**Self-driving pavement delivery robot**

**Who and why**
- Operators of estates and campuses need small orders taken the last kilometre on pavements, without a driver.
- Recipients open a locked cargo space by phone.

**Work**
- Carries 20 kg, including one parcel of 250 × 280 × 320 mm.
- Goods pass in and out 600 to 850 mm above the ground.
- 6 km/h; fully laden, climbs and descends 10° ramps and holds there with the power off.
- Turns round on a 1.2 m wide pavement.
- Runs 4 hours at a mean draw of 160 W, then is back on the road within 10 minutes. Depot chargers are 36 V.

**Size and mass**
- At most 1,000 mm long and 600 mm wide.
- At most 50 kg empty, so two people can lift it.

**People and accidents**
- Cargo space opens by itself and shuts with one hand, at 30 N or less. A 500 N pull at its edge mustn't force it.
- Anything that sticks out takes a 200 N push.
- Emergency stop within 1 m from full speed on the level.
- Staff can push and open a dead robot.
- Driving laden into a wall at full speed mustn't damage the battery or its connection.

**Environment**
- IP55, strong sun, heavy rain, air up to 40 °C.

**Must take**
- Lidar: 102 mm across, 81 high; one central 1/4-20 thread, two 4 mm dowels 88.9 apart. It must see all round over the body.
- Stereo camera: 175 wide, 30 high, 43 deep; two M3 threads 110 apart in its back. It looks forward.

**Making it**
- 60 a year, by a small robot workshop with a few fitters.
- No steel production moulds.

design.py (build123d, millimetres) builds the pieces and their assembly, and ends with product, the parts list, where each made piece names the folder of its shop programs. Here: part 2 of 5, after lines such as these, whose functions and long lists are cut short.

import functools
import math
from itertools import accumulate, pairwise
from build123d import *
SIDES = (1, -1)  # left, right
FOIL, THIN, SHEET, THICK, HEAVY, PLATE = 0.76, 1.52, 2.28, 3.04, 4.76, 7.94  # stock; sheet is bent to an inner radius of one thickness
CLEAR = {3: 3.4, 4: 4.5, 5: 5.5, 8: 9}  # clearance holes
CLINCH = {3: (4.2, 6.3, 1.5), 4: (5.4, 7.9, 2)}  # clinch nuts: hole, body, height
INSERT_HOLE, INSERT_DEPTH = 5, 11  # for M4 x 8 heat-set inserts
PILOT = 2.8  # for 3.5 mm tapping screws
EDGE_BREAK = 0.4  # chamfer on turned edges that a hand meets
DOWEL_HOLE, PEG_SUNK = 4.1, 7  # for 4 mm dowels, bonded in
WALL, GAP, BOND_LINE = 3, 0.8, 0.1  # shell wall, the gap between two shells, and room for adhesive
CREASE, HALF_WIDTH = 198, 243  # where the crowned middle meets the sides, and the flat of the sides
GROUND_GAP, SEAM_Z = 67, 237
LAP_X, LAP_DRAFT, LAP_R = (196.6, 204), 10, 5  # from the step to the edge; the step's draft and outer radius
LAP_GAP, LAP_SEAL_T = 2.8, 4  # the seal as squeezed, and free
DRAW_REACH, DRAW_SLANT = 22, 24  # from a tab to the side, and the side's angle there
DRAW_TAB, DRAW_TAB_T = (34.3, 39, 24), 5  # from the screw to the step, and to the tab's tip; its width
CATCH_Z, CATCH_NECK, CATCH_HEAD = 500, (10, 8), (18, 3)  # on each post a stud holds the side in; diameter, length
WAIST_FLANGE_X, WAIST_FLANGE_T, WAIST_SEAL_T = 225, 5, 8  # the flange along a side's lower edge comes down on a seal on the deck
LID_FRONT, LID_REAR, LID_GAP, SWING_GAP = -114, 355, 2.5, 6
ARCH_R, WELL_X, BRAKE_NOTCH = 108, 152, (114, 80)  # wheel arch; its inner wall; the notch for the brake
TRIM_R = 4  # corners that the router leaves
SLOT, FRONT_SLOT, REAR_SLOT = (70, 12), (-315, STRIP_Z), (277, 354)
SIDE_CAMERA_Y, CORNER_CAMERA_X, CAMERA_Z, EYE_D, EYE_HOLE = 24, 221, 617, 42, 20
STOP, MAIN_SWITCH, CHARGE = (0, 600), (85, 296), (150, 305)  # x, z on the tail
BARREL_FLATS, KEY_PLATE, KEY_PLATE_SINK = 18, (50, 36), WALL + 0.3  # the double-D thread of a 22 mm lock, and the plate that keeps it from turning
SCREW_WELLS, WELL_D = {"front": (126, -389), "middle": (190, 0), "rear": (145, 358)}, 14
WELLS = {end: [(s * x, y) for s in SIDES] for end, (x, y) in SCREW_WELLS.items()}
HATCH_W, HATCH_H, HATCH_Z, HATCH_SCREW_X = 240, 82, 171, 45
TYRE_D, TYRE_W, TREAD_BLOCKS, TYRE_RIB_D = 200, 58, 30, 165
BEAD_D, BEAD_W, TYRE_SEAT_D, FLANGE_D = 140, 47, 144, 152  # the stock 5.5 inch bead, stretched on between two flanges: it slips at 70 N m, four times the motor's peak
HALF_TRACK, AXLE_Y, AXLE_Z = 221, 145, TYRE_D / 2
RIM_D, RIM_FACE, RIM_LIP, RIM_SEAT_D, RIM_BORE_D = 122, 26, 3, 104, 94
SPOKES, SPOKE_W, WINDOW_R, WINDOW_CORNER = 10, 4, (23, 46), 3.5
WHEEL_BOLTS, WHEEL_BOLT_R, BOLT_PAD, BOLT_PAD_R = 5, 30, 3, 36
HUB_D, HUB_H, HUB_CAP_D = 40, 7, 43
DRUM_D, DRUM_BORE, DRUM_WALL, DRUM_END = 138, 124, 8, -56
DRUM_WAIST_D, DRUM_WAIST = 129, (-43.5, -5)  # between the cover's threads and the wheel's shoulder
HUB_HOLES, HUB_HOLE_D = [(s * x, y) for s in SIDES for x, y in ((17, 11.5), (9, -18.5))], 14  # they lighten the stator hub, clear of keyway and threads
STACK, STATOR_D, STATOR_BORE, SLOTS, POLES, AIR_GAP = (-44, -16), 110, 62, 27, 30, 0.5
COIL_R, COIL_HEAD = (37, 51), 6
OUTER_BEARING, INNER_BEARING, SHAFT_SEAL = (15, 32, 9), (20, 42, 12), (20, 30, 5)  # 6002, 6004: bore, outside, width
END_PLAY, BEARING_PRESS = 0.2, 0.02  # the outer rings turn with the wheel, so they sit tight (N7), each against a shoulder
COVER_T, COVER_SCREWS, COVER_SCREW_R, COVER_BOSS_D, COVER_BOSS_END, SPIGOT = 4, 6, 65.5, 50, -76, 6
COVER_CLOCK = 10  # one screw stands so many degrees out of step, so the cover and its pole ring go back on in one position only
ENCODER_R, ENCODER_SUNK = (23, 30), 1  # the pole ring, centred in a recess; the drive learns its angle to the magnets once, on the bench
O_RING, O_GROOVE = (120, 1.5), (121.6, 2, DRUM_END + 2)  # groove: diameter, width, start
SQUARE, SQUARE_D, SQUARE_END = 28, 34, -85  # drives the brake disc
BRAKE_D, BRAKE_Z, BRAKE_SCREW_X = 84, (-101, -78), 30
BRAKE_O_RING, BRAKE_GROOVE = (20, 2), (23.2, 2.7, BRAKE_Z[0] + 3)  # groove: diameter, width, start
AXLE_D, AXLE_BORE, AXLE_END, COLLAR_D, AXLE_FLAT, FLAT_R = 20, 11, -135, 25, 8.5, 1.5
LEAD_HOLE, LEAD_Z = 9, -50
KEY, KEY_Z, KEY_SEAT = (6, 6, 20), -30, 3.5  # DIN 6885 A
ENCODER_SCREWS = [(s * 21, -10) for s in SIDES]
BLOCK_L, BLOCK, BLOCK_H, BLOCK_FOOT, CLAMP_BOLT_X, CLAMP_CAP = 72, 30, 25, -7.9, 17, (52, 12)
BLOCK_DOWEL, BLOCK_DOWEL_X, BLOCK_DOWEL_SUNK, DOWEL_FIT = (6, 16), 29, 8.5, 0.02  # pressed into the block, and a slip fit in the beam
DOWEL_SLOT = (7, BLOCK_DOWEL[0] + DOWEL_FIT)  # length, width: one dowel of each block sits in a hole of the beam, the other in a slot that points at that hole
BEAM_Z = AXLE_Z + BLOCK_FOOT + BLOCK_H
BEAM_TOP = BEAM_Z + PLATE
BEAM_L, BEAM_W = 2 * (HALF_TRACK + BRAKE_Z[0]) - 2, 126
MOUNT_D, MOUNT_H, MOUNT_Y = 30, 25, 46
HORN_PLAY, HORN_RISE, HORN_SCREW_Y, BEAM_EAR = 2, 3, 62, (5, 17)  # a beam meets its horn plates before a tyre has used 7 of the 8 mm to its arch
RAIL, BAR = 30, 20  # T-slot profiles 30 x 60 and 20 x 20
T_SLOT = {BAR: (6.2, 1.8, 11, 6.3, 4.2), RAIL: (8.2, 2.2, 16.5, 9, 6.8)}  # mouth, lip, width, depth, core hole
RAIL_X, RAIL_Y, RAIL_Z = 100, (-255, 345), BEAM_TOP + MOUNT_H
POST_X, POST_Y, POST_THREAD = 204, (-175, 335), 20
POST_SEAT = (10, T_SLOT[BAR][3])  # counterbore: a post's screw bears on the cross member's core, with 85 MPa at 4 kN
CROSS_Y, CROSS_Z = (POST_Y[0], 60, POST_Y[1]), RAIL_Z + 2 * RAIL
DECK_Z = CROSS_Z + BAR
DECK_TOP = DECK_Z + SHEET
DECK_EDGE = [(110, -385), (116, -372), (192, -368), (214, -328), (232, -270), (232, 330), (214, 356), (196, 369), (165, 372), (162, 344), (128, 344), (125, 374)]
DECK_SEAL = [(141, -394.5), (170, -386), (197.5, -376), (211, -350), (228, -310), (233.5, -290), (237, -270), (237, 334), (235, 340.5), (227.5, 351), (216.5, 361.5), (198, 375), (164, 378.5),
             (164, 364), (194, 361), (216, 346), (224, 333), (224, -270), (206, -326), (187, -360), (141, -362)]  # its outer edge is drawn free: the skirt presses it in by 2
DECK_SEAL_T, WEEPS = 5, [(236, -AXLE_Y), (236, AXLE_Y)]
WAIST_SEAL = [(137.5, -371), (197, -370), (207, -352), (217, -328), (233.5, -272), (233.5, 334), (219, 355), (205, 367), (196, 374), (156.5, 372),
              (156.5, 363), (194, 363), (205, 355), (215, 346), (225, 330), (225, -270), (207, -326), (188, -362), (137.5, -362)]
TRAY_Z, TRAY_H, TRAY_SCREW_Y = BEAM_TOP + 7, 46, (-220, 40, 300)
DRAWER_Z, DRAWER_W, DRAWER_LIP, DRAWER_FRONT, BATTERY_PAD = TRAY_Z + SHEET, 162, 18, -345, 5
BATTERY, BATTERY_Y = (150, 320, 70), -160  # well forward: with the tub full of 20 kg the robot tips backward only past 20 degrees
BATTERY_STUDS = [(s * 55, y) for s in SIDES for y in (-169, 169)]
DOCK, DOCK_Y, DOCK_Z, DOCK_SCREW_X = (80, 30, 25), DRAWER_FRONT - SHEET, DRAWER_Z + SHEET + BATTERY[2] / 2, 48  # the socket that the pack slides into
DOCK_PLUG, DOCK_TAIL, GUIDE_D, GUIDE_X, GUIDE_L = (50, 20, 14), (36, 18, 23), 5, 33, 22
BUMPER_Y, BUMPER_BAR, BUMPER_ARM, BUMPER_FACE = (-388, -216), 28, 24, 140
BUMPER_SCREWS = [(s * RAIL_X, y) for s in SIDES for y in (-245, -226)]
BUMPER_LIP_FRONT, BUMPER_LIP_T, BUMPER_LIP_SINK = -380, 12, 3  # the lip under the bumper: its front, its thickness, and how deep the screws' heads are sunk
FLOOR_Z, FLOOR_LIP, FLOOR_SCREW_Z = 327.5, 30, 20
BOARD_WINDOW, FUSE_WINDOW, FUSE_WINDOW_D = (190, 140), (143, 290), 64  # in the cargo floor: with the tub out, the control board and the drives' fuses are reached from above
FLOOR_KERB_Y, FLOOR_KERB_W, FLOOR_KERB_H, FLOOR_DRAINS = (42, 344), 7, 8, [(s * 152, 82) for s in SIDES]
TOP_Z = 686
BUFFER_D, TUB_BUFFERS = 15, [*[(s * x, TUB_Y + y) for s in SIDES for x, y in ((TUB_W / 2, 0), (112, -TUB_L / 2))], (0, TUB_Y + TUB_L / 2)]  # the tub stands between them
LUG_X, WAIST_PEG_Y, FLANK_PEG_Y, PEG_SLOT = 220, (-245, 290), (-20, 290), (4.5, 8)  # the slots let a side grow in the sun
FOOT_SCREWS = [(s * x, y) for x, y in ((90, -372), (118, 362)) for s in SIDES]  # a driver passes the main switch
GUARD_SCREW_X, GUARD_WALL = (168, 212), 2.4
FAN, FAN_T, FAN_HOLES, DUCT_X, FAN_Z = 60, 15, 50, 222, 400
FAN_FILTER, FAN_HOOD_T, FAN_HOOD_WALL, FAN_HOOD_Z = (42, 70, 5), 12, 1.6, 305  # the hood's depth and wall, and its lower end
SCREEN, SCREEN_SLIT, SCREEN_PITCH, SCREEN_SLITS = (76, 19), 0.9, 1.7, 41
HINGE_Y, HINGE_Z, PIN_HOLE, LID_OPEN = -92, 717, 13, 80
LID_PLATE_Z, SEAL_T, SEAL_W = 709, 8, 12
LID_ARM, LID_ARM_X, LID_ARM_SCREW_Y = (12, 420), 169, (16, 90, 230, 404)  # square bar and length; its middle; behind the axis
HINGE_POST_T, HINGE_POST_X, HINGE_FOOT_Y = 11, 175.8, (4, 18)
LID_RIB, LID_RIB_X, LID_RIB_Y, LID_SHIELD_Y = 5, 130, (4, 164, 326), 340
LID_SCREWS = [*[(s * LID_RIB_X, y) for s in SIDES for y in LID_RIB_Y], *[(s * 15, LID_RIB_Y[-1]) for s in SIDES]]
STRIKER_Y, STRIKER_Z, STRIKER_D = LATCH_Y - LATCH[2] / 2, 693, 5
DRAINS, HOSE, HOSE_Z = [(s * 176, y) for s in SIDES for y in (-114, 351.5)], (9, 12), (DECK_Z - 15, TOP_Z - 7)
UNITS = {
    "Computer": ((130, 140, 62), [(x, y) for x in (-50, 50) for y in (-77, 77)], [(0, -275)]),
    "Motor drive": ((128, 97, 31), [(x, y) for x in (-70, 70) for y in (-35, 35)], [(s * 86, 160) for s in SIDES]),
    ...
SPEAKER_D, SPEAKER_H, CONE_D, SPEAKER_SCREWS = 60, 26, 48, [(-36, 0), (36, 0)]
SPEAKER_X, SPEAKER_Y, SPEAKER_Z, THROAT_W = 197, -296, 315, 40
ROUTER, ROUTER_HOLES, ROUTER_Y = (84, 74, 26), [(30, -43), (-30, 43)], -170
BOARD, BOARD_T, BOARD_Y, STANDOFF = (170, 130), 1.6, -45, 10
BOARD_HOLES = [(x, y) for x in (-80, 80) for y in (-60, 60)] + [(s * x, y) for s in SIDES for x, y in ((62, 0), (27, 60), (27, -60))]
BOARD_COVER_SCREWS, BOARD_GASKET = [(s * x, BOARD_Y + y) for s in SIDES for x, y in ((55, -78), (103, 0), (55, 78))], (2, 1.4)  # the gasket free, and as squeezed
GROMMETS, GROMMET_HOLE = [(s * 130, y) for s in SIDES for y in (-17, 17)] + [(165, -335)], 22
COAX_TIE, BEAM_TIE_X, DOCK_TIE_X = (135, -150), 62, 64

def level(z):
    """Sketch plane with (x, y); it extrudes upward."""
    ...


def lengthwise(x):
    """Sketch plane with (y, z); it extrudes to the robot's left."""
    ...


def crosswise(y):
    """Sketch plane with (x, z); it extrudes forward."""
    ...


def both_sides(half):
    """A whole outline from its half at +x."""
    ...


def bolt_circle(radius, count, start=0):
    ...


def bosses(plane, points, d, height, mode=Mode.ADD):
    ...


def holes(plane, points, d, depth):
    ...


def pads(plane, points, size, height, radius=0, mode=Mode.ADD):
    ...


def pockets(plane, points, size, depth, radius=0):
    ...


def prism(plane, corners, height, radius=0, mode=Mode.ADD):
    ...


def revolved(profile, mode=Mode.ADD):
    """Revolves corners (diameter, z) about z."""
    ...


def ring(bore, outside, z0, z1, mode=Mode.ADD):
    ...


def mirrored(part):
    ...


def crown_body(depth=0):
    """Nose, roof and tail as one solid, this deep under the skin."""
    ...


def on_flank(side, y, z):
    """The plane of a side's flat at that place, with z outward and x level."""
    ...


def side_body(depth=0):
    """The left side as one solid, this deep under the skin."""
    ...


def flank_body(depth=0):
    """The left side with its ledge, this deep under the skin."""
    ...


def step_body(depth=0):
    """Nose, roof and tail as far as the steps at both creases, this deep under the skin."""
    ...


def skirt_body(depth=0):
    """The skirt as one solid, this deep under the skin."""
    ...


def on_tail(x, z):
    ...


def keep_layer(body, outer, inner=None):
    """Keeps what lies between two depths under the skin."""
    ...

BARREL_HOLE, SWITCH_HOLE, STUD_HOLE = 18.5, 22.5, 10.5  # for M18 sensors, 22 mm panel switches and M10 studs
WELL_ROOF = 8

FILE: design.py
@functools.cache
def screw_well(end):
    (x, y), reach = SCREW_WELLS[end], {"front": 9, "rear": 20}[end]
    with BuildPart() as well:
        pads(level(DECK_TOP), [(x, y + math.copysign(1, y) * (reach - 12) / 2)], (26, reach + 12), -86, 3)
        keep_layer(skirt_body, WALL)
        pockets(level(0), [(x, y + math.copysign(15, y))], (WELL_D, WELL_D + 30), DECK_TOP - WELL_ROOF, WELL_D / 2 - 0.5)
        holes(level(DECK_TOP), [(x, y)], CLEAR[4], -WELL_ROOF)
    return well.part


def make_front_left_well():
    return screw_well("front")


def make_front_right_well():
    return mirrored(screw_well("front"))


def make_rear_left_well():
    return screw_well("rear")


def make_rear_right_well():
    return mirrored(screw_well("rear"))


def make_middle_well():
    height = DECK_Z - GROUND_GAP - WALL
    with BuildPart() as well:
        revolved([(WELL_D, 0), (34, 0), (34, 2), (22, 12), (22, height), (CLEAR[4], height), (CLEAR[4], height - WELL_ROOF), (WELL_D, height - WELL_ROOF)])
    return well.part


def side_lug(x, width, hole, depth):
    """Bonded into a waist, over its flange; it stands on the deck, with a hole in its foot at x."""
    toe, ledge = WAIST_FLANGE_X - 0.5, SEAM_Z + GAP + WAIST_FLANGE_T
    with BuildPart() as lug:
        prism(crosswise(width / 2), [(x - 7, DECK_TOP), (toe, DECK_TOP), (toe, ledge), (HALF_WIDTH, ledge), (HALF_WIDTH, DECK_TOP + 44),
                                    (LUG_X + 12, DECK_TOP + 44), (x - 7, DECK_TOP + 14)], width)
        split(bisect_by=on_flank(1, 0, SEAM_Z).offset(-WALL - BOND_LINE), keep=Keep.BOTTOM)
        holes(level(DECK_TOP), [(x, 0)], hole, depth)
    return lug.part


def make_peg_lug():
    return side_lug(LUG_X, 24, DOWEL_HOLE, PEG_SUNK)


def make_screw_lug():
    """Takes the screw of the skirt's middle well. With that screw and the two draw screws out, the side lifts off its pegs and studs."""
    return side_lug(SCREW_WELLS["middle"][0], 40, INSERT_HOLE, INSERT_DEPTH)


def make_waist_flange():
    """Stiffens the lower edge of a side. As the side drops on to its pegs, it squeezes the waist seal by 31%."""
    end, flat = LAP_X[1] + 1, on_flank(1, 0, SEAM_Z).origin.X - WALL
    with BuildPart() as flange_strip:
        with BuildSketch():
            with BuildLine():
                front = ThreePointArc((end, -359), (221, -325.2), (flat, -276.7))
                rear = ThreePointArc((flat, 338.7), (221, 357.2), (end, 370.1))
                Line(front @ 1, rear @ 0)
                Polyline(rear @ 1, (end, 355), (215.5, 346.5), (WAIST_FLANGE_X, 331), (WAIST_FLANGE_X, -270), (end, -330), front @ 0)
            make_face()
        extrude(amount=WAIST_FLANGE_T, dir=(0, 0, 1))
    return flange_strip.part


@functools.cache
def lap_seal(start, way):
    """Bonded on the lap from y = start, and drawn free. Its slippery skin lets the side drop along it, and it presses with 40 N a metre."""
    with BuildPart() as seal:
        prism(level(SEAM_Z + GAP), [(LAP_X[0], start), (LAP_X[1], start), (LAP_X[1], way * 450), (LAP_X[0], way * 450)], 600)
        keep_layer(flank_body, WALL + LAP_GAP - LAP_SEAL_T, WALL + LAP_GAP)
        add(step_body(-BOND_LINE), mode=Mode.SUBTRACT)
    return seal.part


def make_left_nose_seal():
    return lap_seal(LID_FRONT, -1)


def make_right_nose_seal():
    return mirrored(lap_seal(LID_FRONT, -1))


def make_left_tail_seal():
    return lap_seal(LID_REAR, 1)


def make_right_tail_seal():
    return mirrored(lap_seal(LID_REAR, 1))


def make_draw_tab():
    """Bonded into the corner of the nose's step. Its screw is reached through the front panel's opening."""
    (step, tip, width), lean = DRAW_TAB, math.radians(LAP_DRAFT)
    with BuildPart() as tab:
        prism(level(0), [(-8, -7), (tip, -width / 2), (tip, width / 2), (-8, 7)], DRAW_TAB_T, 2)
        split(bisect_by=Plane((step, 0, 0), z_dir=(-math.sin(lean), 0, math.cos(lean))))
        holes(level(0), [(0, 0)], CLEAR[4], DRAW_TAB_T)
    return tab.part


def make_draw_boss():
    """Bonded inside a side, the lower one across the joint of flank and waist. Its length sets the squeeze of the seal."""
    length, slant = DRAW_REACH - 0.25, math.radians(DRAW_SLANT)
    with BuildPart() as boss:
        bosses(level(0), [(0, 0)], 16, -2 * length)
        split(bisect_by=Plane((0, 0, -length), z_dir=(-math.sin(slant), 0, math.cos(slant))))
        holes(level(0), [(0, 0)], INSERT_HOLE, -INSERT_DEPTH)
    return boss.part


CATCH_L = CATCH_NECK[1] + CATCH_HEAD[1]
CATCH_OUTSIDE = [(CATCH_NECK[0], 0), CATCH_NECK, (CATCH_HEAD[0] - 1, CATCH_NECK[1]), (CATCH_HEAD[0], CATCH_NECK[1] + 0.5), (CATCH_HEAD[0], CATCH_L)]


def make_catch_stud():
    with BuildPart() as stud:
        revolved([(CLEAR[5], 0), *CATCH_OUTSIDE, (CLEAR[5], CATCH_L)])
    return stud.part


def make_catch():
    """Bonded into a flank. It drops behind the head of a stud, and its ramp of 22 degrees draws the side in by 3."""
    face, head = POST_X + BAR / 2 + CATCH_NECK[1] - 0.1, CATCH_HEAD[0]
    low, roof = CATCH_Z - 4.5, CATCH_Z + head / 2 + 1
    with BuildPart() as catch:
        pads(lengthwise(face - 4.5), [(0, low + 9)], (head + 8, 18), HALF_WIDTH - POST_X)
        split(bisect_by=on_flank(1, 0, CATCH_Z).offset(-WALL - BOND_LINE), keep=Keep.BOTTOM)
        prism(crosswise(head / 2 + 1.5), [(face - 3, low), (face + 8, low), (face + 8, roof), (face, roof), (face, CATCH_Z + 3)], head + 3, mode=Mode.SUBTRACT)
        holes(lengthwise(face + 1), [(0, CATCH_Z - 1.5)], CATCH_NECK[0] + 4, -6)
    return catch.part


BACKING = 4


def make_stop_pad():
    """Spreads a blow of 200 N on the stop button: 20 MPa in the tail."""
    seat = on_tail(*STOP).offset(-WALL - BACKING)
    with BuildPart() as pad:
        bosses(level(0), [(0, 0)], 100, 2 * BACKING)
        add(crown_body(WALL + BOND_LINE).moved(seat.location.inverse()), mode=Mode.INTERSECT)
        holes(level(0), [(0, 0)], SWITCH_HOLE, 2 * BACKING)
    return pad.part


def make_key_plate():
    """Bonded inside the tail. Its double-D hole takes the key's torque: 5 N m shears the bond with 0.3 MPa."""
    with BuildPart() as plate:
        pads(level(0), [(0, 0)], KEY_PLATE, THIN, 4)
        with BuildSketch():
            Circle(SWITCH_HOLE / 2)
            Rectangle(BARREL_FLATS + 0.3, 2 * SWITCH_HOLE, mode=Mode.INTERSECT)
        extrude(amount=THIN, mode=Mode.SUBTRACT)
    return plate.part


@functools.cache
def make_left_flank_rib():
    """The side hangs on the top frame by two pegs in this rib."""
    front, rear = FLANK_PEG_Y
    with BuildPart() as rib:
        pads(level(TOP_Z + SHEET), [(LUG_X, (front + rear) / 2)], (13, rear - front + 24), 40)
        keep_layer(side_body, WALL)
        holes(level(TOP_Z + SHEET), [(LUG_X, y) for y in FLANK_PEG_Y], DOWEL_HOLE, PEG_SUNK)
    return rib.part


def make_right_flank_rib():
    return mirrored(make_left_flank_rib())


def make_splice():
    """Bonded across the joint of flank and waist."""
    with BuildPart() as strip:
        pads(level(0), [(0, 0)], (380, 30), 2, 4)
    return strip.part


FAN_SCREWS = [(u, v) for u in (-FAN_HOLES / 2, FAN_HOLES / 2) for v in (-FAN_HOLES / 2, FAN_HOLES / 2)]
FAN_FILTER_UP = (FAN_FILTER[1] - FAN) / 2  # it stands out of its pocket, to be pulled


def fan_seat(side, y=0):
    return Plane((side * DUCT_X, y, FAN_Z), x_dir=(0, -side, 0), z_dir=(-side, 0, 0))


def make_fan_duct():
    """A chimney: the fan stands above the slot, and what water passes the screen runs back out over the sill.
    The fan blows inward and draws all its air through the filter, so air leaves the body by every other gap."""
    seat, half, sill = fan_seat(1), SLOT[0] / 2, REAR_SLOT[1] - SLOT[1] / 2
    with BuildPart() as duct:
        prism(lengthwise(DUCT_X), both_sides([(half + 6, sill - 6), (half + 6, sill + 18), (FAN / 2 + 2, sill + 27), (FAN / 2 + 2, FAN_Z + FAN / 2 + 2)]), 25, 4)
        for z in (SEAM_Z, CAMERA_Z):
            split(bisect_by=on_flank(1, 0, z).offset(-WALL - BOND_LINE / 2), keep=Keep.BOTTOM)
        width, length, t = FAN_FILTER
        pockets(seat, [(s * (width - 4) / 4, 0) for s in SIDES], ((width - 8) / 2, FAN - 10), -2, 3)  # the bar between them keeps the filter from the blades
        pockets(seat.offset(-2), [(0, FAN_FILTER_UP)], (width, length), -t)  # open at the top
        holes(seat.offset(-2 - t), [(0, 0)], FAN - 3, -25)
        pockets(seat.offset(-2 - t), [(0, -FAN / 2)], (width, 24), -25)
        prism(crosswise(half), [(DUCT_X + 2, sill + 4), (HALF_WIDTH, sill - 1), (HALF_WIDTH, sill + SLOT[1]), (DUCT_X + 2, sill + SLOT[1] + 5)], SLOT[0], mode=Mode.SUBTRACT)
        pockets(on_flank(1, 0, REAR_SLOT[1]), [(0, 0)], (SCREEN[0] + 0.6, SCREEN[1] + 0.6), -WALL - FOIL - 0.3)
        holes(seat, FAN_SCREWS, PILOT, -12)
    return duct.part


def make_fan_filter():
    """Drawn free."""
    width, length, t = FAN_FILTER
    with BuildPart() as mat:
        pads(level(-2), [(0, FAN_FILTER_UP)], (width + 1, length), -t)
    return mat.part


def make_fan_hood():
    """Leads the fan's air down past the cargo floor's flange, and out under the floor toward converter, drives and computer."""
    wall, drop, mouth = FAN_HOOD_WALL, FAN_Z - FAN_HOOD_Z, FLOOR_Z - 2 - FAN_HOOD_Z
    middle, length = (0, (FAN / 2 - drop) / 2), FAN / 2 + drop
    with BuildPart() as hood:
        pads(level(0), [middle], (FAN, length), FAN_HOOD_T, 4)
        pockets(level(wall), [middle], (FAN - 2 * wall, length - 2 * wall), FAN_HOOD_T - 2 * wall, 4 - wall)
        holes(level(0), [(0, 0)], FAN - 4, wall)
        pockets(level(FAN_HOOD_T), [(0, wall + mouth / 2 - drop)], (FAN - 8, mouth), -wall)
        pads(level(0), FAN_SCREWS, (7, 7), FAN_HOOD_T)
        holes(level(0), FAN_SCREWS, 4, FAN_HOOD_T)
    return hood.part


def make_vent_screen():
    """Behind a rear slot: its slits keep out a 1 mm wire, and break a jet."""
    with BuildPart() as screen:
        with BuildSketch():
            RectangleRounded(*SCREEN, 2)
            with GridLocations(SCREEN_PITCH, 0, SCREEN_SLITS, 1):
                Rectangle(SCREEN_SLIT, SLOT[1], mode=Mode.SUBTRACT)
        extrude(amount=FOIL)
    return screen.part


def make_air_hood():
    """Behind the left front slot, where the cooling air leaves: it opens upward, so spray runs back out."""
    y, z = FRONT_SLOT
    with BuildPart() as hood:
        pads(lengthwise(LAP_X[1] + 1), [(y, z + 3)], (SLOT[0] + 12, SLOT[1] + 18), 31)
        keep_layer(side_body, WALL, WALL + 10)
        with BuildPart(mode=Mode.SUBTRACT):
            pads(lengthwise(LAP_X[1] + 3), [(y, z + 10)], (SLOT[0] + 1, SLOT[1] + 21), 60)
            add(side_body(WALL + 8), mode=Mode.SUBTRACT)
    return hood.part


def make_air_filter():
    """Stuffed into the hood behind the slot, and drawn free; it is pulled out upward, through the front panel's opening."""
    y, z = FRONT_SLOT
    with BuildPart() as mat:
        pads(lengthwise(LAP_X[1] + 3), [(y, z + 8.5)], (SLOT[0] + 2, SLOT[1] + 18), 60)
        keep_layer(side_body, WALL + BOND_LINE, WALL + 8)
    return mat.part


def speaker_seat(side):
    return Plane((side * SPEAKER_X, SPEAKER_Y, SPEAKER_Z), x_dir=(0, 0, 1), z_dir=(-side, 0, 0))


def make_sound_duct():
    """Leads the speaker's sound to the right front slot. Its floor falls from the cone to the slot's sill, so water runs back out."""
    seat, sill, cone_foot = speaker_seat(1), FRONT_SLOT[1] - SLOT[1] / 2, SPEAKER_Z - CONE_D / 2
    throat = [(SPEAKER_X + WALL, cone_foot), (HALF_WIDTH, sill), (HALF_WIDTH, SPEAKER_Z), (SPEAKER_X + WALL, SPEAKER_Z)]
    with BuildPart() as duct:
        pads(seat, [(0, 0)], (SLOT[0] + 16, SPEAKER_D), -45, 12)
        pads(lengthwise(LAP_X[1] + 1), [FRONT_SLOT], (SLOT[0] + 12, SLOT[1] + 12), 45)
        keep_layer(side_body, WALL + BOND_LINE)
        holes(seat, [(0, 0)], CONE_D, -45)
        prism(crosswise(SPEAKER_Y - CONE_D / 2), throat, -THROAT_W, mode=Mode.SUBTRACT)
        with BuildPart(mode=Mode.SUBTRACT):
            pads(lengthwise(SPEAKER_X), [FRONT_SLOT], (SLOT[0] + 2, SLOT[1] + 2), 45, TRIM_R)
            add(side_body(WALL + 2), mode=Mode.SUBTRACT)
        holes(seat, SPEAKER_SCREWS, PILOT, -13)
    return mirrored(duct.part)


def make_lid_core():
    """A grid between the lid's skin and its plate."""
    base = level(LID_PLATE_Z + THIN)
    front, _, rear = LID_RIB_Y
    with BuildPart() as core:
        pads(base, [(s * LID_RIB_X, (front + rear) / 2) for s in SIDES], (LID_RIB, rear - front + 20), 40)
        pads(base, [(0, y) for y in LID_RIB_Y], (320, LID_RIB), 40)
        bosses(base, LID_SCREWS, 14, 40)
        keep_layer(crown_body, WALL + BOND_LINE)
        pockets(base, [(0, STRIKER_Y)], (2 * LID_ARM_X, LID_ARM[0] + 1), LID_ARM[0] + 0.6)
        holes(base, LID_SCREWS, PILOT, 11)
    return core.part


# ================================================================ wheels and hub motors
# Turned outlines as (diameter, z), each from the outboard end inward.
OUTER_SEAT, INNER_SEAT = OUTER_BEARING[1] - BEARING_PRESS, INNER_BEARING[1] - BEARING_PRESS
BEARING_FLOOR = OUTER_BEARING[2] - DRUM_WALL + END_PLAY
RIM_OUTSIDE = [(RIM_D - 2, RIM_FACE), (RIM_D, RIM_FACE - 1), (RIM_D, RIM_FACE - RIM_LIP), (RIM_SEAT_D, RIM_FACE - RIM_LIP), (RIM_SEAT_D, 1), (RIM_SEAT_D - 2, 0)]
RIM_INSIDE = [(RIM_BORE_D + 3, RIM_FACE), (RIM_BORE_D, RIM_FACE - 1.5), (RIM_BORE_D, 19), (HUB_CAP_D + 3, HUB_H), (HUB_D + 0.1, HUB_H), (HUB_D + 0.1, 1), (HUB_D + 2, 0)]
BARREL_OUTSIDE = [(FLANGE_D - 2, RIM_FACE), (FLANGE_D, RIM_FACE - 1), (FLANGE_D, BEAD_W / 2), (TYRE_SEAT_D, BEAD_W / 2), (TYRE_SEAT_D, -BEAD_W / 2), (FLANGE_D, -BEAD_W / 2),
                  (FLANGE_D, 1.5 - RIM_FACE), (FLANGE_D - 5, -RIM_FACE)]
BARREL_SEAT, BARREL_RECESS, BARREL_WEB = RIM_SEAT_D - 0.08, RIM_D + 0.4, RIM_FACE - 7
BARREL_INSIDE = [(BARREL_RECESS + 2 * EDGE_BREAK, RIM_FACE), (BARREL_RECESS, RIM_FACE - EDGE_BREAK), (BARREL_RECESS, RIM_FACE - RIM_LIP),
                 (RIM_SEAT_D + 1, RIM_FACE - RIM_LIP), (BARREL_SEAT, RIM_FACE - RIM_LIP - 0.5), (BARREL_SEAT, BARREL_WEB),
                 (DRUM_D - 4, BARREL_WEB), (DRUM_D - 4, 0), (DRUM_D + 0.4, 0), (DRUM_D + 0.4, 1.5 - RIM_FACE), (DRUM_D + 2.4, -RIM_FACE)]
DRUM_OUTSIDE = [(HUB_D - 1.2, HUB_H - 0.2), (HUB_D, HUB_H - 0.8), (HUB_D, 0), (DRUM_D - 1, 0), (DRUM_D, -0.5), (DRUM_D, DRUM_END)]
DRUM_INSIDE = [(26, BEARING_FLOOR + 0.8), (26, BEARING_FLOOR), (OUTER_SEAT, BEARING_FLOOR), (OUTER_SEAT, 0.5 - DRUM_WALL), (OUTER_BEARING[1] + 1, -DRUM_WALL),
               (DRUM_BORE - 4, -DRUM_WALL), (DRUM_BORE - 4, STACK[1]), (DRUM_BORE, STACK[1]), (DRUM_BORE, DRUM_END + 1), (DRUM_BORE + 1, DRUM_END)]
BEARING_BACK = DRUM_END - INNER_BEARING[2]
SEAL_BACK = BEARING_BACK - 1 - SHAFT_SEAL[2]
COVER_OUTSIDE = [(DRUM_BORE - 1, DRUM_END + SPIGOT), (DRUM_BORE - 0.06, DRUM_END + SPIGOT - 0.5), (DRUM_BORE - 0.06, DRUM_END), (DRUM_D, DRUM_END),
                 (DRUM_D, DRUM_END - COVER_T + EDGE_BREAK), (DRUM_D - 2 * EDGE_BREAK, DRUM_END - COVER_T),
                 (COVER_BOSS_D, DRUM_END - COVER_T), (COVER_BOSS_D, COVER_BOSS_END + 1), (COVER_BOSS_D - 2, COVER_BOSS_END),
                 (SQUARE_D, COVER_BOSS_END), (SQUARE_D, SQUARE_END + 1), (SQUARE_D - 2, SQUARE_END)]
ENCODER_SEAT, ENCODER_Z = 2 * ENCODER_R[1] + 0.06, DRUM_END - ENCODER_SUNK
COVER_INSIDE = [(DRUM_BORE - 9, DRUM_END + SPIGOT), (DRUM_BORE - 9, DRUM_END), (ENCODER_SEAT + 0.6, DRUM_END), (ENCODER_SEAT, DRUM_END - 0.3), (ENCODER_SEAT, ENCODER_Z),
                (INNER_BEARING[1] + 1, ENCODER_Z), (INNER_SEAT, ENCODER_Z - 0.5), (INNER_SEAT, BEARING_BACK),
                (36, BEARING_BACK), (SHAFT_SEAL[1], BEARING_BACK - 1), (SHAFT_SEAL[1], SEAL_BACK), (AXLE_D + 2, SEAL_BACK), (AXLE_D + 2, SQUARE_END)]
COVER_HOLES = [*bolt_circle(COVER_SCREW_R, 1, COVER_CLOCK), *bolt_circle(COVER_SCREW_R, COVER_SCREWS)[1:]]
AXLE_TIP = OUTER_BEARING[2] - DRUM_WALL
AXLE_OUTSIDE = [(OUTER_BEARING[0] - 1, AXLE_TIP), (OUTER_BEARING[0], AXLE_TIP - 0.8), (OUTER_BEARING[0], -DRUM_WALL), (AXLE_D - 1, -DRUM_WALL), (AXLE_D, -DRUM_WALL - 1), (AXLE_D, STACK[0]),
                (COLLAR_D, STACK[0]), (COLLAR_D, DRUM_END), (AXLE_D, DRUM_END), (AXLE_D, AXLE_END + 1.5), (AXLE_D - 1.5, AXLE_END)]
PRESS, STATOR_SEAT = 0.04, STATOR_BORE + 0.08  # the hub is pressed on the axle, and the stator on the hub
HUB_OUTSIDE = [(STATOR_BORE - 1, STACK[1]), (STATOR_SEAT, STACK[1] - 1), (STATOR_SEAT, STACK[0] + 0.5), (STATOR_BORE - 1, STACK[0])]
HUB_INSIDE = [(AXLE_D + 1, STACK[1]), (AXLE_D - PRESS, STACK[1] - 0.5), (AXLE_D - PRESS, STACK[0] + 0.8), (AXLE_D + 1.5, STACK[0])]


def make_tyre():
    """With its bore as moulded, before it is stretched on; its cells aren't drawn."""
    half, radius, lip = TYRE_W / 2, TYRE_D / 2, FLANGE_D / 2 + 0.3
    with BuildPart() as tyre:
        with BuildSketch(Plane.XZ):
            with BuildLine():
                wall = [(radius - 17, half), (lip + 2, half - 1), (lip, RIM_FACE), (lip, BEAD_W / 2), (BEAD_D / 2, BEAD_W / 2)]
                Polyline(*wall, *[(r, -z) for r, z in reversed(wall)])
                for s in SIDES:
                    ThreePointArc((radius - 17, s * half), (radius - 7, s * (half - 4)), (radius - 1, s * (half - 13)))
                Polyline((radius - 1, half - 13), (radius, 6), (radius, -6), (radius - 1, 13 - half))
            make_face()
        revolve(axis=Axis.Z)
        ring(TYRE_RIB_D - 2, TYRE_RIB_D + 2, -half - 0.6, half + 0.6)
        for s in SIDES:
            ring(TYRE_D - 7, TYRE_D + 2, s * 8, s * 11, Mode.SUBTRACT)
            with BuildSketch(level(s * 13)):
                with PolarLocations(radius, TREAD_BLOCKS, start_angle=s * 90 / TREAD_BLOCKS):
                    Rectangle(11, 4)
            extrude(amount=s * half, mode=Mode.SUBTRACT)
    return tyre.part


def spoke_window(inner):
    """The opening between two spokes, about +x, from this radius outward."""
    half = math.pi / SPOKES
    apex = SPOKE_W / 2 / math.sin(half)
    with BuildSketch() as window:
        Polygon((apex, 0), (apex + 60, -60 * math.tan(half)), (apex + 60, 60 * math.tan(half)), align=None)
        Circle(WINDOW_R[1], mode=Mode.INTERSECT)
        Circle(inner, mode=Mode.SUBTRACT)
        fillet(window.vertices(), WINDOW_CORNER)
    return window.sketch


def make_rim():
    whole, short = spoke_window(WINDOW_R[0]), spoke_window(BOLT_PAD_R)
    with BuildPart() as rim:
        revolved([*RIM_OUTSIDE, *reversed(RIM_INSIDE)])
        for window, floor, start in ((whole, 0, 360 / SPOKES), (whole, BOLT_PAD, 0), (short, 0, 0)):
            with BuildSketch(level(floor)):
                with PolarLocations(0, WHEEL_BOLTS, start_angle=start):
                    add(window)
            extrude(amount=RIM_FACE, mode=Mode.SUBTRACT)
        holes(level(0), bolt_circle(WHEEL_BOLT_R, WHEEL_BOLTS), CLEAR[5], BOLT_PAD)
    return rim.part


def make_wheel_barrel():
    """Shrunk on the rim; the warmed tyre is pressed over its inner flange on the bench. The wheel then slips over the drum, and its bolts clamp the barrel's shoulder to it."""
    with BuildPart() as barrel:
        revolved([*BARREL_OUTSIDE, *reversed(BARREL_INSIDE)])
    return barrel.part


def make_hub_cap():
    with BuildPart() as cap:
        bosses(level(0), [(0, 0)], HUB_CAP_D, HEAVY)
        holes(level(0), [(0, 0)], CLEAR[5], HEAVY)
    return cap.part


COVER_THREAD = 8


def make_drum():
    """The rotor's shell, which carries the wheel."""
    with BuildPart() as drum:
        revolved([(5, DRUM_OUTSIDE[0][1]), *DRUM_OUTSIDE, *reversed(DRUM_INSIDE), (5, DRUM_INSIDE[0][1])])
        ring(DRUM_WAIST_D, DRUM_D, *DRUM_WAIST, Mode.SUBTRACT)
        holes(level(0), bolt_circle(WHEEL_BOLT_R, WHEEL_BOLTS), 5, -DRUM_WALL)
        holes(level(DRUM_END), COVER_HOLES, 3, COVER_THREAD)
        holes(level(DRUM_END), COVER_HOLES, 2.5, COVER_THREAD + 2)
    return drum.part


def make_motor_cover():
    groove_d, groove_w, groove_z = O_GROOVE
    with BuildPart() as cover:
        revolved([*COVER_OUTSIDE, *reversed(COVER_INSIDE)])
        ring(groove_d, DRUM_BORE, groove_z, groove_z + groove_w, Mode.SUBTRACT)
        with BuildSketch(level(SQUARE_END)):
            Circle(SQUARE_D)
            Rectangle(SQUARE, SQUARE, mode=Mode.SUBTRACT)
        extrude(amount=COVER_BOSS_END - SQUARE_END, mode=Mode.SUBTRACT)
        holes(level(DRUM_END), COVER_HOLES, CLEAR[3], -COVER_T)
    return cover.part


BORE_END = LEAD_Z + 3
KEY_SLOT = (KEY[2] + 0.2, KEY[0] - 0.03)  # P9: the key sits tight
FLAT_Z = (BRAKE_Z[0] - BLOCK - FLAT_R - 0.2, BRAKE_Z[0] + FLAT_R + 0.2)


def make_axle():
    """Quenched and tempered.
    It is fixed and hollow: the leads enter by the cross hole and leave at the inboard end."""
    with BuildPart() as axle:
        revolved([(0, AXLE_TIP), *AXLE_OUTSIDE, (AXLE_BORE, AXLE_END), (AXLE_BORE, BORE_END), (0, BORE_END + 0.3 * AXLE_BORE)])
        holes(crosswise(COLLAR_D), [(0, LEAD_Z)], LEAD_HOLE, 2 * COLLAR_D)
        pockets(lengthwise(-AXLE_D / 2), [(-AXLE_FLAT - 3, sum(FLAT_Z) / 2)], (6, FLAT_Z[1] - FLAT_Z[0]), AXLE_D, FLAT_R)
        with BuildSketch(crosswise(AXLE_D / 2)):
            with Locations((0, KEY_Z)):
                SlotOverall(*KEY_SLOT, rotation=90)
        extrude(amount=KEY_SEAT, mode=Mode.SUBTRACT)
    return axle.part


def make_key():
    with BuildPart() as key:
        with BuildSketch(crosswise(AXLE_D / 2 - KEY_SEAT)):
            with Locations((0, KEY_Z)):
                SlotOverall(KEY[2], KEY[0], rotation=90)
        extrude(amount=-KEY[1])
    return key.part


KEYWAY_TOP = AXLE_D / 2 + 2.8

def make_stator_hub():
    with BuildPart() as hub:
        revolved([*HUB_OUTSIDE, *reversed(HUB_INSIDE)])
        pockets(level(STACK[0]), [(0, KEYWAY_TOP / 2)], (KEY[0], KEYWAY_TOP), STACK[1] - STACK[0])
        holes(level(STACK[0]), HUB_HOLES, HUB_HOLE_D, STACK[1] - STACK[0])
        holes(level(STACK[0]), ENCODER_SCREWS, 3, COVER_THREAD)
        holes(level(STACK[0]), ENCODER_SCREWS, 2.5, COVER_THREAD + 2)
    return hub.part


TOOTH_W = 4.4


def make_stator():
    with BuildPart() as stator:
        with BuildSketch(level(STACK[0])):
            Circle(STATOR_D / 2)
            Circle(STATOR_D / 2 - 2.5, mode=Mode.SUBTRACT)
            with PolarLocations(STATOR_D / 2, SLOTS, start_angle=90 + 180 / SLOTS):
                Rectangle(8, 2, mode=Mode.SUBTRACT)
            with PolarLocations(sum(COIL_R) / 2, SLOTS, start_angle=90):
                Rectangle(COIL_R[1] - COIL_R[0] + 5, TOOTH_W)
            Circle(COIL_R[0] - 0.5)
            Circle(STATOR_BORE / 2, mode=Mode.SUBTRACT)
        extrude(amount=STACK[1] - STACK[0])
    return stator.part


def make_winding():
    length = STACK[1] - STACK[0]
    with BuildPart() as coil:
        pads(lengthwise(COIL_R[0]), [(0, sum(STACK) / 2)], (8.4, length + 2 * COIL_HEAD - 1), COIL_R[1] - COIL_R[0])
        pockets(lengthwise(COIL_R[0]), [(0, sum(STACK) / 2)], (TOOTH_W, length), COIL_R[1] - COIL_R[0])
    with BuildPart() as winding:
        with PolarLocations(0, SLOTS, start_angle=90):
            add(coil.part)
        ring(2 * COIL_R[0] - 2, 2 * COIL_R[0] + 6, STACK[0] - COIL_HEAD, STACK[0] - 1)  # the links between the coils
    return winding.part


def make_magnet_ring():
    bore = STATOR_D + 2 * AIR_GAP
    with BuildPart() as rotor:
        ring(bore, DRUM_BORE - 0.06, *STACK)
        chamfer(rotor.edges().filter_by(GeomType.CIRCLE).group_by(SortBy.RADIUS)[-1], 0.6)
        with BuildSketch(level(STACK[0])):
            with PolarLocations(bore / 2, POLES):
                Rectangle(6, 1.2)
        extrude(amount=STACK[1] - STACK[0], mode=Mode.SUBTRACT)
    return rotor.part


def make_encoder():
    with BuildPart() as head:
        ring(COLLAR_D + 4, STATOR_BORE, STACK[0] - BOARD_T, STACK[0])
        split(bisect_by=crosswise(-4))
        pads(level(STACK[0] - BOARD_T), [(0, -sum(ENCODER_R) / 2)], (14, ENCODER_R[1] - ENCODER_R[0]), -6.9 - ENCODER_SUNK)
        holes(level(STACK[0]), ENCODER_SCREWS, 3.2, -BOARD_T)
    return head.part


def make_encoder_ring():
    with BuildPart() as track:
        ring(2 * ENCODER_R[0], 2 * ENCODER_R[1], ENCODER_Z, ENCODER_Z + 2.5)
        chamfer(track.edges().group_by(Axis.Z)[0], 0.3)
    return track.part


def make_bearing_ring(size, outer):
    bore, outside, width = size
    parting = bore + 0.32 * (outside - bore)
    with BuildPart() as race:
        if outer:
            revolved([(parting + 0.2, 0), (outside - 1, 0), (outside, 0.5), (outside, width - 0.5), (outside - 1, width), (parting + 0.2, width)])
        else:
            revolved([(parting, 0), (bore + 1, 0), (bore, 0.5), (bore, width - 0.5), (bore + 1, width), (parting, width)])
    return race.part


def make_shaft_seal():
    bore, outside, width = SHAFT_SEAL
    with BuildPart() as seal:
        revolved([(bore + 2, 0), (outside - 1, 0), (outside + 0.2, 0.5), (outside + 0.2, width), (outside - 3, width), (outside - 3, 1.5),
                  (bore + 3, 1.5), (bore + 3, 4), (bore - 0.5, 4), (bore - 0.5, 3)])
    return seal.part


def make_o_ring(bore, cord):
    with BuildPart() as seal:
        Torus((bore + cord) / 2, cord / 2)
    return seal.part


def make_v_ring():
    """Drawn free: it is stretched on the cover's boss, and its lip wipes the face of the brake."""
    d, z = COVER_BOSS_D - 1.5, COVER_BOSS_END + 1
    with BuildPart() as seal:
        revolved([(d, z), (d, z + 4.5), (d + 5, z + 4.5), (d + 9, z + 1), (d + 3, z + 0.5), (d + 10, BRAKE_Z[1] + 0.5), (d + 9, BRAKE_Z[1] - 0.3)])
    return seal.part


DISC_Z, DISC_D = (SQUARE_END + 0.5, SQUARE_END + 4.2), 64


def make_brake():
    """Closed all round, and sealed on the axle by an O-ring; it is drawn released."""
    back, front = BRAKE_Z
    groove_d, groove_w, groove_z = BRAKE_GROOVE
    with BuildPart() as brake:
        ring(AXLE_D + 0.4, BRAKE_D, back, front)
        chamfer(brake.edges().filter_by(GeomType.CIRCLE).group_by(SortBy.RADIUS)[-1], 1)
        ring(0, DISC_D + 4, DISC_Z[0] - 0.15, DISC_Z[1] + 0.15, Mode.SUBTRACT)
        ring(0, SQUARE_D + 6, SQUARE_END - 2.5, front, Mode.SUBTRACT)
        ring(0, groove_d, groove_z, groove_z + groove_w, Mode.SUBTRACT)
        holes(level(back), [(s * BRAKE_SCREW_X, 0) for s in SIDES], 5, 11)
    return brake.part


def make_brake_disc():
    with BuildPart() as disc:
        bosses(level(DISC_Z[0]), [(0, 0)], DISC_D, DISC_Z[1] - DISC_Z[0])
        pockets(level(DISC_Z[0]), [(0, 0)], (SQUARE + 0.1, SQUARE + 0.1), 5)
    return disc.part


def make_axle_block():
    """The cap presses the axle's flat, and so the axle, into this seat. Two dowels hold the wheel's toe: a kerb's 232 N m shears them with 140 MPa."""
    with BuildPart() as block:
        pads(level(0), [(0, BLOCK_FOOT + BLOCK_H / 2)], (BLOCK_L, BLOCK_H), BLOCK)
        with BuildSketch():
            with Locations((0, -AXLE_D / 2)):
                SlotCenterToCenter(AXLE_D, AXLE_D, rotation=90)
        extrude(amount=BLOCK, mode=Mode.SUBTRACT)
        holes(level(0), [(s * BRAKE_SCREW_X, 0) for s in SIDES], CLEAR[5], BLOCK)
        holes(crosswise(BLOCK_FOOT), [(s * CLAMP_BOLT_X, BLOCK / 2) for s in SIDES], CLEAR[8], -BLOCK_H)
        holes(crosswise(BLOCK_FOOT + BLOCK_H), [(s * BLOCK_DOWEL_X, BLOCK / 2) for s in SIDES], BLOCK_DOWEL[0] - DOWEL_FIT, BLOCK_DOWEL_SUNK + 1)
    return block.part


def make_clamp_cap():
    with BuildPart() as cap:
        pads(level(0), [(0, 0)], (CLAMP_CAP[0], BLOCK), CLAMP_CAP[1])
        holes(level(0), [(s * CLAMP_BOLT_X, 0) for s in SIDES], 8, CLAMP_CAP[1])
    return cap.part


def make_rubber_mount():
    with BuildPart() as mount:
        revolved([(8, 0), (MOUNT_D, 0), (MOUNT_D, 2), (MOUNT_D - 3, 5), (MOUNT_D - 3, MOUNT_H - 5), (MOUNT_D, MOUNT_H - 2), (MOUNT_D, MOUNT_H),
                  (8, MOUNT_H), (8, MOUNT_H + 8), (0, MOUNT_H + 8), (0, 10), (8, 10)])
    return mount.part


def make_mudguard():
    """Lines the arch, and hangs from the deck."""
    back, top = WELL_X - HALF_TRACK - GUARD_WALL, DECK_Z - AXLE_Z
    with BuildPart() as guard:
        bosses(level(back), [(0, 0)], 2 * (ARCH_R + GUARD_WALL), 90)
        pads(level(back), [(0, top - 12)], (14, 24), -back)
        holes(level(back + GUARD_WALL), [(0, 0)], 2 * ARCH_R, 90)
        pockets(level(back), [(0, -20)], (COVER_BOSS_D + 24, COVER_BOSS_D + 64), GUARD_WALL, COVER_BOSS_D / 2 + 11)
        prism(lengthwise(-120), [(-8, back), (top, back), (top, 12), (-8, -3)], 240, mode=Mode.INTERSECT)
        holes(crosswise(top), [(0, x - HALF_TRACK) for x in GUARD_SCREW_X], INSERT_HOLE, INSERT_DEPTH)
    return guard.part


# ================================================================ T-slot frame
def t_slot_section(size, cells=1):
    """A T-slot profile of one cell, or of two above each other."""
    mouth, lip, width, depth, core = T_SLOT[size]
    top, floor = size / 2, size / 2 - depth
    web = size * 0.06
    half = [(mouth / 2, top), (mouth / 2, top - lip), (width / 2, top - lip), (width / 2, width / 2 + web), (floor - web, floor)]
    with BuildSketch() as section:
        RectangleRounded(size, size * cells, size / 15)
        for middle in [(k - (cells - 1) / 2) * size for k in range(cells)]:
            turns = [turn for turn in (0, 90, 180, 270) if middle * math.cos(math.radians(turn)) > -1]
            with Locations(*[Location((0, middle), turn) for turn in turns]):
                Polygon(*both_sides(half[::-1]), align=None, mode=Mode.SUBTRACT)
            with Locations((0, middle)):
                Circle(core / 2, mode=Mode.SUBTRACT)
        if cells > 1:
            hollow = [(floor - web, -depth), (width / 2 + web, width / 2 + 2 * web - top), (top - lip, width / 2 + 2 * web - top)]
            Polygon(*both_sides([*hollow, *[(x, -y) for x, y in reversed(hollow)]]), align=None, mode=Mode.SUBTRACT)
    return section.sketch


RAIL_L, CROSS_L = RAIL_Y[1] - RAIL_Y[0], 2 * POST_X + BAR
POST_L, TOP_RAIL_L = TOP_Z - BAR - DECK_TOP, POST_Y[1] - POST_Y[0] + BAR
FLOOR_PIN_Z, FLOOR_PIN_HOLE = FLOOR_Z + FLOOR_SCREW_Z - DECK_TOP, 5.1  # the cargo floor's screws go on through the posts' cores, so it can't slip down


def make_rail():
    with BuildPart() as rail:
        extrude(t_slot_section(RAIL, 2), amount=RAIL_L)
        holes(level(0), [(0, -RAIL / 2)], 8, POST_THREAD)
    return rail.part


def make_cross_member():
    with BuildPart() as member:
        extrude(t_slot_section(BAR), amount=CROSS_L / 2, both=True)
        holes(crosswise(BAR / 2), [(0, s * RAIL_X) for s in SIDES], CLEAR[5], BAR)
        holes(crosswise(BAR / 2), [(0, s * POST_X) for s in SIDES], CLEAR[5], BAR)
        holes(crosswise(-BAR / 2), [(0, s * POST_X) for s in SIDES], POST_SEAT[0], -POST_SEAT[1])
    return member.part


def make_post():
    with BuildPart() as post:
        extrude(t_slot_section(BAR), amount=POST_L)
        holes(level(0), [(0, 0)], 5, POST_THREAD)
        holes(level(POST_L), [(0, 0)], 5, -POST_THREAD)
        holes(lengthwise(-BAR / 2), [(0, FLOOR_PIN_Z)], FLOOR_PIN_HOLE, BAR)
    return post.part


def make_top_rail():
    with BuildPart() as rail:
        extrude(t_slot_section(BAR), amount=TOP_RAIL_L / 2, both=True)
        holes(crosswise(BAR / 2), [(0, s * (TOP_RAIL_L - BAR) / 2) for s in SIDES], CLEAR[5], BAR)
    return rail.part


def make_t_nut(size, thread):
    """Its origin lies on the face of the profile."""
    mouth, lip, width, depth, _ = T_SLOT[size]
    with BuildPart() as nut:
        prism(crosswise(size * 0.3), both_sides([(mouth / 2 - 0.2, -0.6), (mouth / 2 - 0.2, -lip), (width / 2 - 0.5, -lip),
                                              (width / 2 - 0.5, -lip - size * 0.075), (mouth / 2, 1 - depth)]), size * 0.6)
        holes(level(0), [(0, 0)], thread, -depth)
    return nut.part


# ================================================================ sheet metal
HEADINGS = {"left": 0, "rear": 90, "right": 180, "front": 270}


def flange(heading, outside, span, height, t):
    """Folds a flange on a sheet that lies from z = 0 to t: its outer face at outside, over the span, upward or (negative) downward."""
    turn = math.radians(HEADINGS[heading])
    out, up = Vector(math.cos(turn), math.sin(turn), 0), Vector(0, 0, math.copysign(1, height))
    along = Vector(abs(out.Y), abs(out.X), 0)
    corner = out * outside + along * span[0] + Vector(0, 0, t if height < 0 else 0)
    with BuildSketch(Plane(corner, x_dir=out, z_dir=out.cross(up))) as section:
        with Locations((-2 * t, 2 * t)):
            Circle(2 * t)
            Circle(t, mode=Mode.SUBTRACT)
            Rectangle(2 * t, 2 * t, align=(Align.MIN, Align.MAX), mode=Mode.INTERSECT)
        with Locations((0, 2 * t)):
            Rectangle(t, abs(height) - 2 * t, align=(Align.MAX, Align.MIN))
    extrude(section.sketch, amount=span[1] - span[0], dir=along)


BLOCK_X = HALF_TRACK + BRAKE_Z[0] - BLOCK / 2
BEAM_DOWELS, BEAM_SLOTS = [[(s * BLOCK_X, s * e * BLOCK_DOWEL_X) for s in SIDES] for e in SIDES]  # crosswise, so the beam is the same either way round


def make_axle_beam(milled=True):
    x, y, (reach, width) = BEAM_L / 2, BEAM_W / 2, BEAM_EAR
    ear = [(x + reach, -y), (x + reach, width - y), (x, width + reach - y)]
    with BuildPart() as beam:
        prism(level(0), both_sides([*ear, *[(u, -v) for u, v in reversed(ear)]]), PLATE, 2)
        pockets(level(0), [(0, 0)], (120, 42), PLATE, 18)
        holes(level(0), [(s * x, e * y) for s in SIDES for e in SIDES for x, y in ((BLOCK_X, CLAMP_BOLT_X), (RAIL_X, MOUNT_Y))], CLEAR[8], PLATE)
        if milled:
            holes(level(0), BEAM_DOWELS, BLOCK_DOWEL[0] + DOWEL_FIT, PLATE)
            with BuildSketch():
                with Locations(*BEAM_SLOTS):
                    SlotOverall(*DOWEL_SLOT, rotation=90)
            extrude(amount=PLATE, mode=Mode.SUBTRACT)
        holes(level(0), [(s * BEAM_TIE_X, e * (BEAM_W / 2 - 12)) for s in SIDES for e in SIDES], 8, PLATE)  # for cable ties
    return beam.part


def make_horn_plate():
    """Straddles the end of a beam, and stops it fore, aft and upward. A kerb's blow of 2 kN on one wheel bends it with 120 MPa."""
    jaw, roof = BEAM_W / 2 + HORN_PLAY, BEAM_TOP + HORN_RISE
    with BuildPart() as horn:
        prism(level(0), both_sides([(jaw - 15, RAIL_Z - 2), (jaw - 9, roof), (jaw, roof), (jaw, BEAM_Z - 4), (jaw + 3, BEAM_Z - 8), (jaw + 14, BEAM_Z - 8),
                                    (jaw + 22, RAIL_Z), (jaw + 10, RAIL_Z + 36)]), HEAVY, 1)
        holes(level(0), [(s * HORN_SCREW_Y, RAIL_Z + RAIL / 2) for s in SIDES], CLEAR[8], HEAVY)
    return horn.part


def make_bumper():
    """Meets a kerb 18 mm ahead of the battery's dock, and leads the blow into the rails. At about 11 kN, 160 MPa in its bar,
    it slips in their slots."""
    (front, rear), outer, inner = BUMPER_Y, RAIL_X + BUMPER_ARM / 2, RAIL_X - BUMPER_ARM / 2
    with BuildPart() as bumper:
        prism(level(0), both_sides([(BUMPER_FACE / 2, front), (outer, front + 12), (outer, rear), (inner, rear), (inner, front + BUMPER_BAR)]), PLATE, 8)
        holes(level(0), BUMPER_SCREWS, CLEAR[8], PLATE)
    return bumper.part


def make_bumper_lip():
    """Takes a kerb that is too low for the bumper, before it reaches the battery's tray. It slips together with the bumper, with 206 MPa in its bar."""
    outer, inner, rear = RAIL_X + BUMPER_ARM / 2, RAIL_X - BUMPER_ARM / 2, BUMPER_Y[1]
    with BuildPart() as lip:
        prism(level(0), both_sides([(BUMPER_FACE / 2, BUMPER_LIP_FRONT), (outer, BUMPER_LIP_FRONT + 6), (outer, rear), (inner, rear), (inner, BUMPER_Y[0] + BUMPER_BAR)]), BUMPER_LIP_T, 8)
        holes(level(0), BUMPER_SCREWS, CLEAR[8], BUMPER_LIP_T)
        holes(level(0), BUMPER_SCREWS, 15, BUMPER_LIP_SINK)
    return lip.part


def make_tray():
    half, wall, dock_z = RAIL_X - RAIL / 2, crosswise(DOCK_Y), DOCK_Z - TRAY_Z
    span = (DRAWER_FRONT, RAIL_Y[1] - 15)
    with BuildPart() as tray:
        prism(level(0), both_sides([(half - 2 * SHEET, y) for y in span]), SHEET)
        for heading in ("left", "right"):
            flange(heading, half, span, TRAY_H, SHEET)
        flange("front", SHEET - DOCK_Y, (10 - half, half - 10), dock_z + DOCK[1] / 2 + 3, SHEET)
        pockets(wall, [(0, dock_z)], (DOCK_TAIL[0] + 2, DOCK_TAIL[1] + 2), SHEET, 4)
        holes(wall, [(s * DOCK_SCREW_X, dock_z) for s in SIDES], CLINCH[4][0], SHEET)
        pockets(level(0), [(0, y) for y in range(-260, 261, 130)], (120, 110), SHEET, 15)
        holes(lengthwise(-half), [(y, RAIL_Z + RAIL / 2 - TRAY_Z) for y in TRAY_SCREW_Y], CLEAR[5], 2 * half)
    return tray.part


def make_battery_drawer():
    """Its last 12 mm push the pack into its dock, so no lead moves with it."""
    screw_z, half = RAIL_Z + RAIL / 2 - DRAWER_Z, DRAWER_W / 2 - 2 * SHEET
    face = crosswise(RAIL_Y[1] + SHEET)
    with BuildPart() as drawer:
        prism(level(0), both_sides([(half, DRAWER_FRONT), (half, RAIL_Y[1] - SHEET)]), SHEET)
        for heading in ("left", "right"):
            flange(heading, DRAWER_W / 2, (DRAWER_FRONT, RAIL_Y[1] - SHEET), DRAWER_LIP, SHEET)
        flange("rear", RAIL_Y[1] + SHEET, (4 - half, half - 4), screw_z, SHEET)
        pads(face, [(0, screw_z + 3)], (2 * RAIL_X + 28, 28), SHEET, 4)
        holes(face, [(s * RAIL_X, screw_z) for s in SIDES], CLEAR[8], SHEET)
        holes(face, [(s * HATCH_SCREW_X, screw_z) for s in SIDES], CLINCH[4][0], SHEET)
        pockets(face, [(0, screw_z - 3)], (60, 20), SHEET, 8)  # finger hold
        holes(level(0), [(x, BATTERY_Y + y) for x, y in BATTERY_STUDS], 5, SHEET)
        pockets(level(0), [(0, s * BATTERY_Y + e * 72) for s in SIDES for e in SIDES], (110, 120), SHEET, 15)
    return drawer.part


def make_battery_pad():
    with BuildPart() as pad:
        pads(level(0), [(0, 0)], (BATTERY[0] - 20, BAR - 2), BATTERY_PAD, 2)
    return pad.part


UNIT_SCREWS = [(x + u, y + v) for _, feet, places in UNITS.values() for x, y in places for u, v in feet]
DECK_NUTS = UNIT_SCREWS + FOOT_SCREWS
DECK_BOLTS = [(s * RAIL_X, y) for s in SIDES for y in CROSS_Y]
POSTS = [(s * POST_X, y) for s in SIDES for y in POST_Y]
GUARD_SCREWS = [(s * x, y) for s in SIDES for y in (-AXLE_Y, AXLE_Y) for x in GUARD_SCREW_X]
STANDOFFS = [(x, BOARD_Y + y) for x, y in BOARD_HOLES]


def peg_slots(places):
    pockets(level(0), [(s * LUG_X, y) for s in SIDES for y in places], PEG_SLOT, SHEET, 2)


def make_deck():
    """Keeps the wheels' spray from the electronics."""
    with BuildPart() as deck:
        prism(level(0), both_sides(DECK_EDGE), SHEET, 4)
        holes(level(0), DECK_NUTS, CLINCH[4][0], SHEET)
        holes(level(0), STANDOFFS, CLINCH[3][0], SHEET)
        holes(level(0), [*DECK_BOLTS, *POSTS], CLEAR[5], SHEET)
        holes(level(0), GUARD_SCREWS + WELLS["middle"], CLEAR[4], SHEET)
        peg_slots(WAIST_PEG_Y)
        holes(level(0), GROMMETS, GROMMET_HOLE, SHEET)
        holes(level(0), DRAINS + FLOOR_DRAINS, HOSE[1], SHEET)
    return deck.part


def make_deck_seal():
    """Closes the gap between deck and skirt on one side, from the nose's rib to the tail's. Water from the seam above leaves by two weeps over the mudguards."""
    with BuildPart() as seal:
        prism(level(0), DECK_SEAL, DECK_SEAL_T)
        pockets(level(0), WEEPS, (8, 6), DECK_SEAL_T)
    return seal.part


def make_waist_seal():
    """Soft EPDM foam along the deck's edge, from the nose's rib to the tail's, drawn free: the laps and the side's flange lie on it."""
    with BuildPart() as seal:
        prism(level(0), WAIST_SEAL, WAIST_SEAL_T)
    return seal.part


def make_cargo_floor():
    """Also the roof of the electronics. Under 20 kg it lets the tub sink less than 1 mm."""
    half, front, rear = POST_X - BAR / 2, POST_Y[0] - BAR / 2, POST_Y[1] + BAR / 2
    with BuildPart() as floor:
        prism(level(0), both_sides([(half - 2 * THICK, front), (half - 2 * THICK, rear)]), THICK)
        pads(level(0), [(0, ROUTER_Y)], (ROUTER[0], ROUTER[1] + 28), THICK, 6)
        for heading in ("left", "right"):
            flange(heading, half, (front, rear), FLOOR_LIP, THICK)
        flange("rear", rear + 2 * THICK, (30 - half, half - 30), FLOOR_LIP, THICK)
        holes(lengthwise(-half), [(y, FLOOR_SCREW_Z) for y in POST_Y], CLEAR[5], 2 * half)
        holes(level(0), [*TUB_BUFFERS, *BOARD_COVER_SCREWS, *[(x, ROUTER_Y + y) for x, y in ROUTER_HOLES]], CLINCH[4][0], THICK)
        pockets(level(0), [(0, BOARD_Y)], BOARD_WINDOW, THICK, 8)
        holes(level(0), [FUSE_WINDOW], FUSE_WINDOW_D, THICK)
        holes(level(0), DRAINS[::2], HOSE[1] + 0.5, THICK)
        holes(level(0), FLOOR_DRAINS, STUD_HOLE, THICK)
    return floor.part


def board_cover_outline(t):
    pads(level(0), [(0, BOARD_Y)], (BOARD_WINDOW[0] + 11, BOARD_WINDOW[1] + 11), t, 13)
    pads(level(0), BOARD_COVER_SCREWS, (14, 14), t, 3)
    holes(level(0), BOARD_COVER_SCREWS, CLEAR[4], t)


def make_board_cover():
    """Shuts the window over the control board."""
    with BuildPart() as cover:
        board_cover_outline(THIN)
    return cover.part


def make_board_gasket():
    with BuildPart() as gasket:
        board_cover_outline(BOARD_GASKET[0])
        pockets(level(0), [(0, BOARD_Y)], BOARD_WINDOW, BOARD_GASKET[0], 8)
    return gasket.part


def make_floor_kerb():
    """Makes a tray of the cargo floor under the slots of strut and latch: what rain falls through them while the lid is up leaves by two hoses."""
    (front, rear), width = FLOOR_KERB_Y, 2 * (POST_X - BAR / 2 - 2 * THICK)
    with BuildPart() as kerb:
        pads(level(0), [(0, (front + rear) / 2)], (width, rear - front), FLOOR_KERB_H, FLOOR_KERB_W + 2)
        pockets(level(0), [(0, (front + rear) / 2)], (width - 2 * FLOOR_KERB_W, rear - front - 2 * FLOOR_KERB_W), FLOOR_KERB_H, 2)
    return kerb.part


HINGE_SCREWS = [(s * (HINGE_POST_X + HINGE_POST_T / 2), HINGE_Y + y) for s in SIDES for y in HINGE_FOOT_Y]
